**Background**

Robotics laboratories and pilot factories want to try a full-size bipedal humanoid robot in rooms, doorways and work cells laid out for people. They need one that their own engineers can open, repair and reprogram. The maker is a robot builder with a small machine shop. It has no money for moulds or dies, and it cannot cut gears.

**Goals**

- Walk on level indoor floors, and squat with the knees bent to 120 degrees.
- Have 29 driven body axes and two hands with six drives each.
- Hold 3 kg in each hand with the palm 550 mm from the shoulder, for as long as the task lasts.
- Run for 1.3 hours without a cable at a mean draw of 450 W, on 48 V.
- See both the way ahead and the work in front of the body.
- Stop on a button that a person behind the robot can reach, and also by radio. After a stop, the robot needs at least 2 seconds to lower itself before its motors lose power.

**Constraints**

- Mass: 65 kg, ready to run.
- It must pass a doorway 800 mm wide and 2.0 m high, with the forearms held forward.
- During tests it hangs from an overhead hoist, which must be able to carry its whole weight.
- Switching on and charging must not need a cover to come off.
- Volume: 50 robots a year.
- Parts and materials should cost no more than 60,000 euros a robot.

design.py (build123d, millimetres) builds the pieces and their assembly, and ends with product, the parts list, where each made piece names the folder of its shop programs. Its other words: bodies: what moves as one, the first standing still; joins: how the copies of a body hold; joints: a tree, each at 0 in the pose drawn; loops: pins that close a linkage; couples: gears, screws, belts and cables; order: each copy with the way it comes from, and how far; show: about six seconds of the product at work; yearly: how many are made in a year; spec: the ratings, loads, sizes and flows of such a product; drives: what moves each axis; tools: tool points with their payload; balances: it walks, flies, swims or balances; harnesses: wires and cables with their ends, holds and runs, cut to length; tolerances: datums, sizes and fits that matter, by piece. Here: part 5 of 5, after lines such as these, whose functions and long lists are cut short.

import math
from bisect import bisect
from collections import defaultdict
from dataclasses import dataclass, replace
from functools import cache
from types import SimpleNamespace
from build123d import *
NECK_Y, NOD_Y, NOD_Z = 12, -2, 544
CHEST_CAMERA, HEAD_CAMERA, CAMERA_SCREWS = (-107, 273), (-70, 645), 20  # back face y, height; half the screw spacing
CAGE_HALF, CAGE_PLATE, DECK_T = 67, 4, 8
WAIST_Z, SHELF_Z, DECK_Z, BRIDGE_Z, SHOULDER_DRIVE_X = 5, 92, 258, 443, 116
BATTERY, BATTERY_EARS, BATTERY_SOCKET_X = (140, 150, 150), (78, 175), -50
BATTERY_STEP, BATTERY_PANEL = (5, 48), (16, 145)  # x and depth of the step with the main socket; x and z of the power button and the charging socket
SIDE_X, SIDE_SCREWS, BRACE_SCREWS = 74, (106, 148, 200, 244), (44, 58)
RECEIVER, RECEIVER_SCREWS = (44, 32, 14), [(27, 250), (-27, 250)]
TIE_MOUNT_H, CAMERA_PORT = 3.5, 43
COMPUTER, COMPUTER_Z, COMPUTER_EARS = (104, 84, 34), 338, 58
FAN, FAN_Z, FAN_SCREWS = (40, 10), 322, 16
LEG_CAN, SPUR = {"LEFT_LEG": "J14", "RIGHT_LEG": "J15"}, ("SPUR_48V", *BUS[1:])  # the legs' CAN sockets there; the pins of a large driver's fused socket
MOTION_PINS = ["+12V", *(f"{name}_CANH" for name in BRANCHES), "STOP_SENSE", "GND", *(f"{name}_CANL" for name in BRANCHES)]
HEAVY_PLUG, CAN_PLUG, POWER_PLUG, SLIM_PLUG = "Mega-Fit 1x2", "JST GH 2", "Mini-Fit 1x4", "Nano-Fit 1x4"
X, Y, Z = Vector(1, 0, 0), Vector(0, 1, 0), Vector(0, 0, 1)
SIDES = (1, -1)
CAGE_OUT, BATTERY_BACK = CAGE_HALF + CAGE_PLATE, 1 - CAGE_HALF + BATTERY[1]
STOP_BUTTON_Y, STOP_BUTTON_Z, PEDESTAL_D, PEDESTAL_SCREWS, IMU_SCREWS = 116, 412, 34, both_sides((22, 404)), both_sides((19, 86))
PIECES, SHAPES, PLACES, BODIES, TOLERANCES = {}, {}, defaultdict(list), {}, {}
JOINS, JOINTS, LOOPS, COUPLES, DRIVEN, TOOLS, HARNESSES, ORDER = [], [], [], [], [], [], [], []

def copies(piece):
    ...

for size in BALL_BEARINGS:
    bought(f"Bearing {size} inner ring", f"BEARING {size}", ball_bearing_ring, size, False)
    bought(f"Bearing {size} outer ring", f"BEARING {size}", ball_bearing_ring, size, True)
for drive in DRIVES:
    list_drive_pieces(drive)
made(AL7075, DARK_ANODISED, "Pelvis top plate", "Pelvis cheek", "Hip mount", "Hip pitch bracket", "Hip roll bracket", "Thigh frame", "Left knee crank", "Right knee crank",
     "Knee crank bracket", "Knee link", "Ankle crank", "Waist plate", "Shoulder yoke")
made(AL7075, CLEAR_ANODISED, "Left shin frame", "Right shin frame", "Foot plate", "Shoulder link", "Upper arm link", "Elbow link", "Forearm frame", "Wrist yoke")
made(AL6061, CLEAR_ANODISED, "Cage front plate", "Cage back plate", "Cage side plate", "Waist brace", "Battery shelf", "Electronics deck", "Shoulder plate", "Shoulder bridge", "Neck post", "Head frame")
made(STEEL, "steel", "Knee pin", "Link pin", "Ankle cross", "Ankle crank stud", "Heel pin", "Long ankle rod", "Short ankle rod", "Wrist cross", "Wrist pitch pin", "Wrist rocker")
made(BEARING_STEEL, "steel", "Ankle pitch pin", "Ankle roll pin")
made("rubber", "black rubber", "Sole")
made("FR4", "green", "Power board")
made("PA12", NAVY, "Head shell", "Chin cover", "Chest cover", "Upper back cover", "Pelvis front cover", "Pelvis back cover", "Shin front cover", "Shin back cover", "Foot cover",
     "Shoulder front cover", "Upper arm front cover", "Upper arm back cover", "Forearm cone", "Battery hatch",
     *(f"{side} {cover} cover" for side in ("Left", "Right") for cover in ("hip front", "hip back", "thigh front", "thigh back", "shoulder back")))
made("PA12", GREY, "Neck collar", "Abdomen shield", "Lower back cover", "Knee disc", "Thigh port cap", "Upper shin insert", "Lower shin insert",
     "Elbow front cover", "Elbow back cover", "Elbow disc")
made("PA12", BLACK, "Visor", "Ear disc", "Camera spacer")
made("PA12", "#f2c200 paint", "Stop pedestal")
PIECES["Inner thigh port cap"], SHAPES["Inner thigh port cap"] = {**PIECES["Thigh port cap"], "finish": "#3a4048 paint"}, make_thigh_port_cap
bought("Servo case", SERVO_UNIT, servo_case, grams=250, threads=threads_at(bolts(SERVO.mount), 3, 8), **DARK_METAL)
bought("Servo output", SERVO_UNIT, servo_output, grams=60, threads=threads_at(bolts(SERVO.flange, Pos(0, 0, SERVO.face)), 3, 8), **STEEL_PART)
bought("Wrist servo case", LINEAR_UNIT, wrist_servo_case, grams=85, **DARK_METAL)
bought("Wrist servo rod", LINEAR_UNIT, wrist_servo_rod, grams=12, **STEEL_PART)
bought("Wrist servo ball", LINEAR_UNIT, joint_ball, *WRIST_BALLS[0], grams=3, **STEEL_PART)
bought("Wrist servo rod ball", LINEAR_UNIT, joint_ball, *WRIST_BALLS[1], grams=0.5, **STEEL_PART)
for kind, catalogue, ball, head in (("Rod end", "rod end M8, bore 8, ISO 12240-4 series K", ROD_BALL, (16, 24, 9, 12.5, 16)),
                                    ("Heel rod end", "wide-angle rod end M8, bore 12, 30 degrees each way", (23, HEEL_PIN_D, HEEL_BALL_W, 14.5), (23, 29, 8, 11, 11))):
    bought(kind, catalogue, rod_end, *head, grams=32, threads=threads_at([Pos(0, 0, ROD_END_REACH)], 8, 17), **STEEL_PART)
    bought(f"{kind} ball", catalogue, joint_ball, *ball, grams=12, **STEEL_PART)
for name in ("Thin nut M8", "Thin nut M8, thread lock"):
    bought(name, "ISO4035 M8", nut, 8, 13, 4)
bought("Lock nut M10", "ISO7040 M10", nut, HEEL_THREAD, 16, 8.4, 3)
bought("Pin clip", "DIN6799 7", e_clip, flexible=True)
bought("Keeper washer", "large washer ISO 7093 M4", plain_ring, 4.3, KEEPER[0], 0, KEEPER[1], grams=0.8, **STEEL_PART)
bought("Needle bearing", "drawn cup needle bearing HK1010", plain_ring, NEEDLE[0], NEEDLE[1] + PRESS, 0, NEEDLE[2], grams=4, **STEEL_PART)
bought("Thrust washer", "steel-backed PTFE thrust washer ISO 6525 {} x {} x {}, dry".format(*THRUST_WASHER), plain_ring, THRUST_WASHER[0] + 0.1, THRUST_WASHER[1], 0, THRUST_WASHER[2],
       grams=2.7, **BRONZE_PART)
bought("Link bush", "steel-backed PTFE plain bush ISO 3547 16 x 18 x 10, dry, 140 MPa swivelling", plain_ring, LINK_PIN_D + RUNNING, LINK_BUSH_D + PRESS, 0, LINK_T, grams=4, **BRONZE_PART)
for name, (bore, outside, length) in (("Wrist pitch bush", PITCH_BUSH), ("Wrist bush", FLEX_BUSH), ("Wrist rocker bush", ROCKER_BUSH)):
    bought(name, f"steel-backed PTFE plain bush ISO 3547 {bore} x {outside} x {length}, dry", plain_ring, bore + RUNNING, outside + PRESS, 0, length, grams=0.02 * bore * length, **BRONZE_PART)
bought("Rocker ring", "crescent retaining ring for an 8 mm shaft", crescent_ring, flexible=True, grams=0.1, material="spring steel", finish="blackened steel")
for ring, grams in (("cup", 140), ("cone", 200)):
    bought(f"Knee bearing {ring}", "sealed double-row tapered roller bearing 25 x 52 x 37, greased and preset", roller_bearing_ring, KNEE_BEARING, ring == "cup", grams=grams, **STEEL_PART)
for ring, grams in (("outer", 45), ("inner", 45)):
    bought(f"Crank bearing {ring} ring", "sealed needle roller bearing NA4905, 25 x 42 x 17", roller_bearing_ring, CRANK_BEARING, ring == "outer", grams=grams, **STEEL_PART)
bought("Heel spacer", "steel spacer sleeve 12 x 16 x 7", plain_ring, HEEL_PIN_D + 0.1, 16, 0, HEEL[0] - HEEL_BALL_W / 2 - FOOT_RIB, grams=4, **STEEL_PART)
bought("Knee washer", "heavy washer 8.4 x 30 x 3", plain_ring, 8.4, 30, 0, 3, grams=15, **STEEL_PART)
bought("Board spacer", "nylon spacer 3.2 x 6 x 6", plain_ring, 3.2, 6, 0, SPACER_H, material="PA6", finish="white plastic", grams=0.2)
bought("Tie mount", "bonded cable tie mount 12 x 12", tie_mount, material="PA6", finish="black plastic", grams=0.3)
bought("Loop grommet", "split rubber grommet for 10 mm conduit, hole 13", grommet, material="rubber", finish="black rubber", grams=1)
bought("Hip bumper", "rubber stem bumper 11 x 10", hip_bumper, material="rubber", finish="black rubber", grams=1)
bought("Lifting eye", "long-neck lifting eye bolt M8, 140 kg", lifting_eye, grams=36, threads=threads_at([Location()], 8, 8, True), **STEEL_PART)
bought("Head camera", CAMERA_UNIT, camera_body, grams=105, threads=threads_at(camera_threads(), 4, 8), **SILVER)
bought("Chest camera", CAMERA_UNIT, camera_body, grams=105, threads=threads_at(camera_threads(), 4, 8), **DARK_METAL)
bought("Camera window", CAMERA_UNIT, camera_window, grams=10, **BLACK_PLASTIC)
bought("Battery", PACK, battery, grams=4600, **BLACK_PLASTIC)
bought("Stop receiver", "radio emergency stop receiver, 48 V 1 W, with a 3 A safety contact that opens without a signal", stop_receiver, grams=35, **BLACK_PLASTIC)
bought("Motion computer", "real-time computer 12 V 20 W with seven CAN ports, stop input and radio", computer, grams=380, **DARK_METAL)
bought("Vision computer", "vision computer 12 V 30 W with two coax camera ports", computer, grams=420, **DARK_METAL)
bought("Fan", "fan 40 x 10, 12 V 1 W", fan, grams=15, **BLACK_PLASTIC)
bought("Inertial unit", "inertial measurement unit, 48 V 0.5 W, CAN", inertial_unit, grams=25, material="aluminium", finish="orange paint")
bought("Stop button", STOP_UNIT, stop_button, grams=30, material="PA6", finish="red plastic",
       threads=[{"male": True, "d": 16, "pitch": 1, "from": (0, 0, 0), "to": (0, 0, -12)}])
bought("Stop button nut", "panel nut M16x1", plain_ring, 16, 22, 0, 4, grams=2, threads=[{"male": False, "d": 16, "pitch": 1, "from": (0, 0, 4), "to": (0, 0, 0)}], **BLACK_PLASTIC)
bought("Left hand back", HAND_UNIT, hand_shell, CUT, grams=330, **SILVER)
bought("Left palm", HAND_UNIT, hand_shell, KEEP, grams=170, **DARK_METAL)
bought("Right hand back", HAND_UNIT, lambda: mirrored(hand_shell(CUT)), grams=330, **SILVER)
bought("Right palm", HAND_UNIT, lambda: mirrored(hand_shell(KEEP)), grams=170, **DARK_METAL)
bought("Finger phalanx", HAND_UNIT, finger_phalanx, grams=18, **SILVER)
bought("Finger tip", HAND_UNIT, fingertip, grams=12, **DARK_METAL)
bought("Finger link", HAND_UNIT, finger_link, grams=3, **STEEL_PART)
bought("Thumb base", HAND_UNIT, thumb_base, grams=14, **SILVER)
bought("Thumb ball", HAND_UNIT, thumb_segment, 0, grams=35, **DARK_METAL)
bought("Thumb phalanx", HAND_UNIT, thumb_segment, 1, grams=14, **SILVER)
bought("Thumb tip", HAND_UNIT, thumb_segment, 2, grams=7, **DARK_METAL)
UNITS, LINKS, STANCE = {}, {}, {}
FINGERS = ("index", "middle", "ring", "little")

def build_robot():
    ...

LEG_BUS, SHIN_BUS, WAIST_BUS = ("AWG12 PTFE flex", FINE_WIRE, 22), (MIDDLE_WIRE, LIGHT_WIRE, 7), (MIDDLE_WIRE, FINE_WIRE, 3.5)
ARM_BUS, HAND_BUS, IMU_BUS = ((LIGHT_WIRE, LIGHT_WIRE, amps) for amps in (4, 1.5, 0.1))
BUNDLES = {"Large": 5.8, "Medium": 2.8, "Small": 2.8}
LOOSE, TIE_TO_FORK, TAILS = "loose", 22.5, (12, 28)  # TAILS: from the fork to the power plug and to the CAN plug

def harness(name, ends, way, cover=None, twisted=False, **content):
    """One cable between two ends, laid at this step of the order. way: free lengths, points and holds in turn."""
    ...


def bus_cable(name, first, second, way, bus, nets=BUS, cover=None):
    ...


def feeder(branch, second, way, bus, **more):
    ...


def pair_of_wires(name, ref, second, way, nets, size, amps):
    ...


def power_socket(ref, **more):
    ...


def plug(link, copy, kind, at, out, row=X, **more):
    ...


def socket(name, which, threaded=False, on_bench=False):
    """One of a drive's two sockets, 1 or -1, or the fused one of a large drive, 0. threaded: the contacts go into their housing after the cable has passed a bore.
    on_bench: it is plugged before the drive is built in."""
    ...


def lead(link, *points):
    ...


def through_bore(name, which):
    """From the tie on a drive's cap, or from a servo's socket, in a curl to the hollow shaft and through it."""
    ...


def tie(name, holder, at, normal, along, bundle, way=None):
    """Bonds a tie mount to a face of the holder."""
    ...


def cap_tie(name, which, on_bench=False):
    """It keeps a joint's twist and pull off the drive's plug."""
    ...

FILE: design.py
def wire_trunk():
    torso, shelf = LINKS["torso"], "Battery shelf-1"
    for side, word in zip(SIDES, ("left", "right")):
        flank, hips = f"{word} flank", f"{word} pelvis"
        LINKS[flank], LINKS[hips] = torso.on(side), LINKS["pelvis"].on(side)
        feeder(f"{word.upper()}_LEG", socket(f"{word} hip pitch", -1, on_bench=True),
               [135, *lead(flank, (128, -16, 262), (104, -44, 222)), tie(flank, f"Cage side plate-{1 if side > 0 else 2}", (SIDE_X + DECK_T, -59, 180), X, Z, BUNDLES["Large"]),
                135, *lead(flank, (96, -44, 132), (98, -18, 100)), tie(flank, shelf, (65, -12, SHELF_Z), -Z, X, BUNDLES["Large"]),
                260, LOOSE, *lead(flank, (30, -4, 86), (9, 0, 78), (3.2, 0, 55)), *lead(hips, (3.2, 0, -10), (3.5, 4, -30), (6, 22, -42), (14, 40, -46), (27, 38, -52)),
                cap_tie(f"{word} hip pitch", -1, True), TIE_TO_FORK], LEG_BUS, fitted_in_place=True)
        feeder(f"{word.upper()}_ARM", socket(f"{word} shoulder pitch", 1), [150, *lead(flank, (38, 52, 330), (46, 44, 372), (53, 14, 387))], ARM_BUS)
        pair_of_wires(f"{word} fan lead", "J11" if side > 0 else "J12", plug(LINKS[flank], f"Fan-{1 if side > 0 else 2}", "lead", (109, -FAN[0] / 2, FAN_Z - 8), -Y, Z),
                      [75, *lead(flank, (76, -38, 304), (98, -40, 314))], ("+12V_FANS", "GND"), "AWG26", 0.1)
    feeder("WAIST", socket("waist yaw", 1, on_bench=True),
           [135, *lead("torso", (114, 14, 262), (100, 44, 222)), tie("torso", "Cage side plate-1", (SIDE_X + DECK_T, 59, 180), X, Z, 5),
            135, *lead("torso", (96, 44, 132), (98, 18, 100)), tie("torso", shelf, (65, 12, SHELF_Z), -Z, X, 5),
            75, *lead("torso", (30, 16, 76), (4, 17, 68))], WAIST_BUS)
    bus_cable("inertial unit cable", socket("waist yaw", 0, on_bench=True), plug(torso, "Inertial unit-1", SLIM_PLUG, (0, -CAGE_OUT - 7.5, IMU_SCREWS[0][1] - 14), -Z),
              [105, *lead("torso", (-13, -6, 66), (-9, -20, 68), (0, -40, 70), (0, -58, 69), (0, -68, 57))], IMU_BUS, SPUR)
    feeder("HEAD", socket("neck yaw", 1), [130, *lead("torso", (8, 48, 318), (8, 26, 340), (15, 13, 365))], HAND_BUS)
    bus_cable("neck pitch cable", socket("neck yaw", -1, True), socket("neck pitch", 1),
              [220, *through_bore("neck yaw", -1), *lead("neck", (-2, 13, 466), (-15, 14, 487), (-28, 14, 512), (-34, 12, 538), (-36, 3, 557))], HAND_BUS)
    top = SHELF_Z + DECK_T + BATTERY[2]
    pair_of_wires("battery lead", "J1", plug(torso, "Battery-1", "SB50", (BATTERY_STEP[0], 76, top - BATTERY_STEP[1]), Z, amps=75),  # its rating on this wire
                  [150, *lead("torso", (BATTERY_SOCKET_X, 68, 282), (-40, 92, 284), (-15, 93, 281), (2, 82, 262))], ("GND", "PACK"), "10 mm2 silicone", 58)
    harness("battery data lead", (plug(torso, "Battery-1", "JST XH 3", (58, 78, top), Z), plug(torso, "Motion computer-1", "JST XH 3", (30, 84, COMPUTER_Z - COMPUTER[1] / 2), -Z)),
            [55, *lead("torso", (44, 86, 273))], twisted=True,
            wires=[[net, f"a.{k}", f"b.{k}", f"AWG26 {colour}", 0.05] for k, (net, colour) in enumerate((("GND", "black"), ("PACK_CANH", "yellow"), ("PACK_CANL", "green")), 1)])
    harness("stop receiver lead", (power_socket("J13"), plug(torso, "Stop receiver-1", "JST XH 3", (-SIDE_X - DECK_T - RECEIVER[2], 12, 244), -X, Y)),
            [148, *lead("torso", (-36, 6, 302), (-80, 20, 290), (-108, 20, 272))],
            wires=[[net, f"a.{k}", f"b.{k}", f"AWG24 {colour}", 0.1] for k, (net, colour) in enumerate((("STOP", "red"), ("GND", "black"), ("ARMED", "orange")), 1)])
    pair_of_wires("stop button lead", "J10", plug(torso, "Stop button-1", "solder", (0, STOP_BUTTON_Y - 24, STOP_BUTTON_Z), -Y, pitch=4, after="Stop button nut-1"),
                  [136, *lead("torso", (-26, 0, 318), (-32, 40, 345)), tie("torso", "Cage back plate-1", (-22, CAGE_HALF, 382), -Y, Z, 3, [Y * -8, X * -26, Z * 26, Y * 200]),
                   68, *lead("torso", (-14, 56, 402), (-2, 61, 412))], ("ARMED", "RUN"), "AWG24", 0.1)
    pair_of_wires("vision computer lead", "J9", plug(torso, "Vision computer-1", "Micro-Fit 2x1", (15, -CAGE_OUT, 335), Y),
                  [70, *lead("torso", (6, -38, 325))], ("+12V_VISION", "GND"), "AWG20", 3)
    harness("motion computer cable", (power_socket("J8"), plug(torso, "Motion computer-1", "Micro-Fit 2x8", (18, CAGE_OUT, 350), -Y)),
            [110, *lead("torso", (54, 30, 320), (36, 28, 346))], twisted=True,
            wires=[[net, f"a.{k}", f"b.{k}", *(("AWG26 " + ("yellow" if net[-1] == "H" else "green"), 0.05) if "_" in net else ("AWG20 " + ("black" if net == "GND" else "red"), 1.7))]
                   for k, net in enumerate(MOTION_PINS, 1)])
    harness("network cable", [plug(torso, f"{which} computer-1", "RJ45", (-12, side * CAGE_OUT, 322), Y * -side) for side, which in zip(SIDES, ("Motion", "Vision"))],
            [105, *lead("torso", (-10, 0, 330))], cables=[{"kind": "slim Cat6 patch cable", "d": 3.8, "from": "a", "to": "b", "amps": 0.1}])
    coax = [{"kind": "micro coax", "d": 1.37, "from": "a", "to": "b", "amps": 0.3}]
    harness("chest camera cable", (plug(torso, "Vision computer-1", "SMA", (COMPUTER[0] / 2, -86, 326), X, Z), plug(torso, "Chest camera-1", "SMA", (CAMERA_PORT, *CHEST_CAMERA), Y)),
            [110, *lead("torso", (86, -84, 310), (80, -78, 282), (54, -78, 273))], cables=coax)
    harness("head camera cable", (plug(torso, "Vision computer-1", "SMA", (-25, -CAGE_OUT, 356), Y, fitted_in_place=True),
                                  plug(LINKS["head"], "Head camera-1", "SMA", (CAMERA_PORT, *HEAD_CAMERA), Y)),
            [420, *lead("torso", (-18, -30, 357), (0, 6, 376), (2, 10, 402)), *lead("neck", (2, 10, 458), (-10, 4, 486), (-28, 0, 510), (-44, -2, 528), (-34, -2, 544)),
             *lead("head", (0, NOD_Y, NOD_Z), (34, NOD_Y, NOD_Z), (52, -12, 554), (46, -34, 572)), tie("head", "Head frame-1", (36, -40, 592), X, Z, 1.6),
             70, *lead("head", (42, -36, 630))], cables=coax)


build_robot()


def stride(lifted, standing):
    return {**STANDING, f"{lifted} hip pitch": -28, f"{lifted} hip roll": 4, f"{lifted} hip yaw": -12, f"{lifted} knee": 48, f"{lifted} ankle pitch": -14,
            f"{lifted} ankle roll": 5, f"{lifted} shoulder pitch": 20, f"{standing} shoulder pitch": -20}


def both(**moves):
    return {f"{word} {name.replace('_', ' ')}": value for word in ("left", "right") for name, value in moves.items()}


def grasp(angle):
    return both(thumb_bend=-10, **{f"{finger}_finger": angle for finger in FINGERS})


def scenes(*steps):
    pose, show = STANDING, []
    for moves, seconds in steps:
        pose = {**pose, **moves}
        show.append({"move": pose, "seconds": seconds})
    return show


STANDING = {drive["joint"]: 0 for drive in DRIVEN}
SHOW = scenes(
    (stride("left", "right"), 0.7),
    (stride("right", "left"), 0.8),
    ({**STANDING, **both(shoulder_pitch=-35, shoulder_roll=-10, elbow=45, wrist_pitch=15), **grasp(-14), "neck pitch": 15}, 1),
    (grasp(12), 0.4),
    ({"waist yaw": 50, "neck yaw": 35, **both(wrist_flex=-15)}, 0.9),
    (grasp(-14), 0.3),
    ({**STANDING, "neck yaw": -28, "right shoulder pitch": -100, "right elbow": 45, "right arm yaw": 25, "right forearm roll": -70}, 1.1),
    ({"right arm yaw": -25}, 0.4),
    (STANDING, 1))

product = {
    "name": "VinMotion bipedal humanoid robot",
    "yearly": 50,
    "pieces": PIECES,
    "bodies": BODIES,
    "joins": JOINS,
    "joints": JOINTS,
    "loops": LOOPS,
    "couples": COUPLES,
    "drives": DRIVEN,
    "tools": TOOLS,
    "balances": True,
    "harnesses": HARNESSES,
    "tolerances": TOLERANCES,
    "order": ORDER,
    "show": SHOW,
    "spec": {"grams": 65000, "volts": 48, "watts": 450, "run_hours": 1.3},
}

if __name__ == "__main__":
    assembly = Compound(children=[
        *copies("Bearing 6802 inner ring"),  # Bearing 6802 inner ring
        *copies("Bearing 6802 outer ring"),  # Bearing 6802 outer ring
        *copies("Bearing 6804 inner ring"),  # Bearing 6804 inner ring
        *copies("Bearing 6804 outer ring"),  # Bearing 6804 outer ring
        *copies("Leg drive housing"),  # Leg drive housing
        *copies("Leg drive output shaft"),  # Leg drive output shaft
        *copies("Large rotor hub"),  # Large rotor hub
        *copies("Large end shield"),  # Large end shield
        *copies("Large drive cap"),  # Large drive cap
        *copies("Large driver board"),  # Large driver board
        *copies("Large stator"),  # Large stator
        *copies("Large rotor"),  # Large rotor
        *copies("Leg drive ring gear"),  # Leg drive ring gear
        *copies("Leg drive planet carrier"),  # Leg drive planet carrier
        *copies("Leg drive sun gear"),  # Leg drive sun gear
        *copies("Large roller bearing outer ring"),  # Large roller bearing outer ring
        *copies("Large roller bearing inner ring"),  # Large roller bearing inner ring
        *copies("Large lip seal"),  # Large lip seal
        *copies("Large rotor encoder ring"),  # Large rotor encoder ring
        *copies("Large output encoder ring"),  # Large output encoder ring
        *copies("Large heat pad"),  # Large heat pad
        *copies("Hip drive output shaft"),  # Hip drive output shaft
        *copies("Yaw drive housing"),  # Yaw drive housing
        *copies("Yaw drive output shaft"),  # Yaw drive output shaft
        *copies("Yaw rotor hub"),  # Yaw rotor hub
        *copies("Yaw stator"),  # Yaw stator
        *copies("Yaw rotor"),  # Yaw rotor
        *copies("Yaw drive ring gear"),  # Yaw drive ring gear
        *copies("Yaw drive planet carrier"),  # Yaw drive planet carrier
        *copies("Yaw drive sun gear"),  # Yaw drive sun gear
        *copies("Limb drive housing"),  # Limb drive housing
        *copies("Limb drive output shaft"),  # Limb drive output shaft
        *copies("Medium rotor hub"),  # Medium rotor hub
        *copies("Medium end shield"),  # Medium end shield
        *copies("Medium drive cap"),  # Medium drive cap
        *copies("Medium driver board"),  # Medium driver board
        *copies("Medium stator"),  # Medium stator
        *copies("Medium rotor"),  # Medium rotor
        *copies("Limb drive ring gear"),  # Limb drive ring gear
        *copies("Limb drive planet carrier"),  # Limb drive planet carrier
        *copies("Limb drive sun gear"),  # Limb drive sun gear
        *copies("Medium roller bearing outer ring"),  # Medium roller bearing outer ring
        *copies("Medium roller bearing inner ring"),  # Medium roller bearing inner ring
        *copies("Medium lip seal"),  # Medium lip seal
        *copies("Medium rotor encoder ring"),  # Medium rotor encoder ring
        *copies("Medium output encoder ring"),  # Medium output encoder ring
        *copies("Medium heat pad"),  # Medium heat pad
        *copies("Shoulder drive output shaft"),  # Shoulder drive output shaft
        *copies("Arm drive housing"),  # Arm drive housing
        *copies("Arm drive output shaft"),  # Arm drive output shaft
        *copies("Small rotor hub"),  # Small rotor hub
        *copies("Small end shield"),  # Small end shield
        *copies("Small drive cap"),  # Small drive cap
        *copies("Small driver board"),  # Small driver board
        *copies("Small stator"),  # Small stator
        *copies("Small rotor"),  # Small rotor
        *copies("Arm drive ring gear"),  # Arm drive ring gear
        *copies("Arm drive planet carrier"),  # Arm drive planet carrier
        *copies("Arm drive sun gear"),  # Arm drive sun gear
        *copies("Small roller bearing outer ring"),  # Small roller bearing outer ring
        *copies("Small roller bearing inner ring"),  # Small roller bearing inner ring
        *copies("Small lip seal"),  # Small lip seal
        *copies("Small rotor encoder ring"),  # Small rotor encoder ring
        *copies("Small output encoder ring"),  # Small output encoder ring
        *copies("Pelvis top plate"),  # Pelvis top plate
        *copies("Pelvis cheek"),  # Pelvis cheek
        *copies("Hip mount"),  # Hip mount
        *copies("Hip pitch bracket"),  # Hip pitch bracket
        *copies("Hip roll bracket"),  # Hip roll bracket
        *copies("Thigh frame"),  # Thigh frame
        *copies("Left knee crank"),  # Left knee crank
        *copies("Right knee crank"),  # Right knee crank
        *copies("Knee crank bracket"),  # Knee crank bracket
        *copies("Knee link"),  # Knee link
        *copies("Ankle crank"),  # Ankle crank
        *copies("Waist plate"),  # Waist plate
        *copies("Shoulder yoke"),  # Shoulder yoke
        *copies("Left shin frame"),  # Left shin frame
        *copies("Right shin frame"),  # Right shin frame
        *copies("Foot plate"),  # Foot plate
        *copies("Shoulder link"),  # Shoulder link
        *copies("Upper arm link"),  # Upper arm link
        *copies("Elbow link"),  # Elbow link
        *copies("Forearm frame"),  # Forearm frame
        *copies("Wrist yoke"),  # Wrist yoke
        *copies("Cage front plate"),  # Cage front plate
        *copies("Cage back plate"),  # Cage back plate
        *copies("Cage side plate"),  # Cage side plate
        *copies("Waist brace"),  # Waist brace
        *copies("Battery shelf"),  # Battery shelf
        *copies("Electronics deck"),  # Electronics deck
        *copies("Shoulder plate"),  # Shoulder plate
        *copies("Shoulder bridge"),  # Shoulder bridge
        *copies("Neck post"),  # Neck post
        *copies("Head frame"),  # Head frame
        *copies("Knee pin"),  # Knee pin
        *copies("Link pin"),  # Link pin
        *copies("Ankle cross"),  # Ankle cross
        *copies("Ankle crank stud"),  # Ankle crank stud
        *copies("Heel pin"),  # Heel pin
        *copies("Long ankle rod"),  # Long ankle rod
        *copies("Short ankle rod"),  # Short ankle rod
        *copies("Wrist cross"),  # Wrist cross
        *copies("Wrist pitch pin"),  # Wrist pitch pin
        *copies("Wrist rocker"),  # Wrist rocker
        *copies("Ankle pitch pin"),  # Ankle pitch pin
        *copies("Ankle roll pin"),  # Ankle roll pin
        *copies("Sole"),  # Sole
        *copies("Power board"),  # Power board
        *copies("Head shell"),  # Head shell
        *copies("Chin cover"),  # Chin cover
        *copies("Chest cover"),  # Chest cover
        *copies("Upper back cover"),  # Upper back cover
        *copies("Pelvis front cover"),  # Pelvis front cover
        *copies("Pelvis back cover"),  # Pelvis back cover
        *copies("Shin front cover"),  # Shin front cover
        *copies("Shin back cover"),  # Shin back cover
        *copies("Foot cover"),  # Foot cover
        *copies("Shoulder front cover"),  # Shoulder front cover
        *copies("Upper arm front cover"),  # Upper arm front cover
        *copies("Upper arm back cover"),  # Upper arm back cover
        *copies("Forearm cone"),  # Forearm cone
        *copies("Battery hatch"),  # Battery hatch
        *copies("Left hip front cover"),  # Left hip front cover
        *copies("Left hip back cover"),  # Left hip back cover
        *copies("Left thigh front cover"),  # Left thigh front cover
        *copies("Left thigh back cover"),  # Left thigh back cover
        *copies("Left shoulder back cover"),  # Left shoulder back cover
        *copies("Right hip front cover"),  # Right hip front cover
        *copies("Right hip back cover"),  # Right hip back cover
        *copies("Right thigh front cover"),  # Right thigh front cover
        *copies("Right thigh back cover"),  # Right thigh back cover
        *copies("Right shoulder back cover"),  # Right shoulder back cover
        *copies("Neck collar"),  # Neck collar
        *copies("Abdomen shield"),  # Abdomen shield
        *copies("Lower back cover"),  # Lower back cover
        *copies("Knee disc"),  # Knee disc
        *copies("Thigh port cap"),  # Thigh port cap
        *copies("Upper shin insert"),  # Upper shin insert
        *copies("Lower shin insert"),  # Lower shin insert
        *copies("Elbow front cover"),  # Elbow front cover
        *copies("Elbow back cover"),  # Elbow back cover
        *copies("Elbow disc"),  # Elbow disc
        *copies("Visor"),  # Visor
        *copies("Ear disc"),  # Ear disc
        *copies("Camera spacer"),  # Camera spacer
        *copies("Stop pedestal"),  # Stop pedestal
        *copies("Inner thigh port cap"),  # Inner thigh port cap
        *copies("Servo case"),  # Servo case
        *copies("Servo output"),  # Servo output
        *copies("Wrist servo case"),  # Wrist servo case
        *copies("Wrist servo rod"),  # Wrist servo rod
        *copies("Wrist servo ball"),  # Wrist servo ball
        *copies("Wrist servo rod ball"),  # Wrist servo rod ball
        *copies("Rod end"),  # Rod end
        *copies("Rod end ball"),  # Rod end ball
        *copies("Heel rod end"),  # Heel rod end
        *copies("Heel rod end ball"),  # Heel rod end ball
        *copies("Thin nut M8"),  # Thin nut M8
        *copies("Thin nut M8, thread lock"),  # Thin nut M8, thread lock
        *copies("Lock nut M10"),  # Lock nut M10
        *copies("Pin clip"),  # Pin clip
        *copies("Keeper washer"),  # Keeper washer
        *copies("Needle bearing"),  # Needle bearing
        *copies("Thrust washer"),  # Thrust washer
        *copies("Link bush"),  # Link bush
        *copies("Wrist pitch bush"),  # Wrist pitch bush
        *copies("Wrist bush"),  # Wrist bush
        *copies("Wrist rocker bush"),  # Wrist rocker bush
        *copies("Rocker ring"),  # Rocker ring
        *copies("Knee bearing cup"),  # Knee bearing cup
        *copies("Knee bearing cone"),  # Knee bearing cone
        *copies("Crank bearing outer ring"),  # Crank bearing outer ring
        *copies("Crank bearing inner ring"),  # Crank bearing inner ring
        *copies("Heel spacer"),  # Heel spacer
        *copies("Knee washer"),  # Knee washer
        *copies("Board spacer"),  # Board spacer
        *copies("Tie mount"),  # Tie mount
        *copies("Loop grommet"),  # Loop grommet
        *copies("Hip bumper"),  # Hip bumper
        *copies("Lifting eye"),  # Lifting eye
        *copies("Head camera"),  # Head camera
        *copies("Chest camera"),  # Chest camera
        *copies("Camera window"),  # Camera window
        *copies("Battery"),  # Battery
        *copies("Stop receiver"),  # Stop receiver
        *copies("Motion computer"),  # Motion computer
        *copies("Vision computer"),  # Vision computer
        *copies("Fan"),  # Fan
        *copies("Inertial unit"),  # Inertial unit
        *copies("Stop button"),  # Stop button
        *copies("Stop button nut"),  # Stop button nut
        *copies("Left hand back"),  # Left hand back
        *copies("Left palm"),  # Left palm
        *copies("Right hand back"),  # Right hand back
        *copies("Right palm"),  # Right palm
        *copies("Finger phalanx"),  # Finger phalanx
        *copies("Finger tip"),  # Finger tip
        *copies("Finger link"),  # Finger link
        *copies("Thumb base"),  # Thumb base
        *copies("Thumb ball"),  # Thumb ball
        *copies("Thumb phalanx"),  # Thumb phalanx
        *copies("Thumb tip"),  # Thumb tip

        *copies("Hardened dowel 6x12"),  # Hardened dowel 6x12
        *copies("Hardened dowel 6x24"),  # Hardened dowel 6x24
        *copies("Dowel 6x20"),  # Dowel 6x20
        *copies("Dowel 2x4"),  # Dowel 2x4
        *copies("Countersunk screw M3x8, thread lock"),  # Countersunk screw M3x8, thread lock
        *copies("Button screw M2.5x12, thread lock"),  # Button screw M2.5x12, thread lock
        *copies("Cap screw M5x25, thread lock"),  # Cap screw M5x25, thread lock
        *copies("Cap screw M6x25, thread lock"),  # Cap screw M6x25, thread lock
        *copies("Dowel 4x12"),  # Dowel 4x12
        *copies("Cap screw M4x12, thread lock"),  # Cap screw M4x12, thread lock
        *copies("Button screw M5x20, thread lock"),  # Button screw M5x20, thread lock
        *copies("Cap screw M4x20, thread lock"),  # Cap screw M4x20, thread lock
        *copies("Dowel 6x26"),  # Dowel 6x26
        *copies("Cap screw M5x30, thread lock"),  # Cap screw M5x30, thread lock
        *copies("Cap screw M6x35, thread lock"),  # Cap screw M6x35, thread lock
        *copies("Hardened dowel 6x16"),  # Hardened dowel 6x16
        *copies("Cap screw M6x30, thread lock"),  # Cap screw M6x30, thread lock
        *copies("Button screw M6x25, thread lock"),  # Button screw M6x25, thread lock
        *copies("Button screw M4x8, thread lock"),  # Button screw M4x8, thread lock
        *copies("Button screw M8x20, thread lock"),  # Button screw M8x20, thread lock
        *copies("Button screw M4x6, thread lock"),  # Button screw M4x6, thread lock
        *copies("Dowel 8x16"),  # Dowel 8x16
        *copies("Cap screw M5x50, thread lock"),  # Cap screw M5x50, thread lock
        *copies("Button screw M3x8, thread lock"),  # Button screw M3x8, thread lock
        *copies("Dowel 4x20"),  # Dowel 4x20
        *copies("Dowel 4x18"),  # Dowel 4x18
        *copies("Cable sleeve 8"),  # Cable sleeve 8
        *copies("Cap screw M4x16, thread lock"),  # Cap screw M4x16, thread lock
        *copies("Cap screw M4x45, thread lock"),  # Cap screw M4x45, thread lock
        *copies("Cap screw M3x8, thread lock"),  # Cap screw M3x8, thread lock
        *copies("Cap screw M3x12, thread lock"),  # Cap screw M3x12, thread lock
        *copies("Cap screw M3x16, thread lock"),  # Cap screw M3x16, thread lock
        *copies("Button screw M4x12, thread lock"),  # Button screw M4x12, thread lock
        *copies("Tapping screw 2.9x16"),  # Tapping screw 2.9x16
        *copies("Cap screw M4x30, thread lock"),  # Cap screw M4x30, thread lock
        *copies("Dowel 3x16"),  # Dowel 3x16
        *copies("Cap screw M3x20, thread lock"),  # Cap screw M3x20, thread lock
        *copies("Dowel 4x22"),  # Dowel 4x22
        *copies("Cap screw M4x25, thread lock"),  # Cap screw M4x25, thread lock
        *copies("Cable sleeve 7"),  # Cable sleeve 7
        *copies("Tapping screw 2.9x9.5"),  # Tapping screw 2.9x9.5
        *copies("Hardened dowel 4x20"),  # Hardened dowel 4x20
        *copies("Hardened dowel 3x8"),  # Hardened dowel 3x8
        *copies("Cable sleeve 5"),  # Cable sleeve 5
    ])
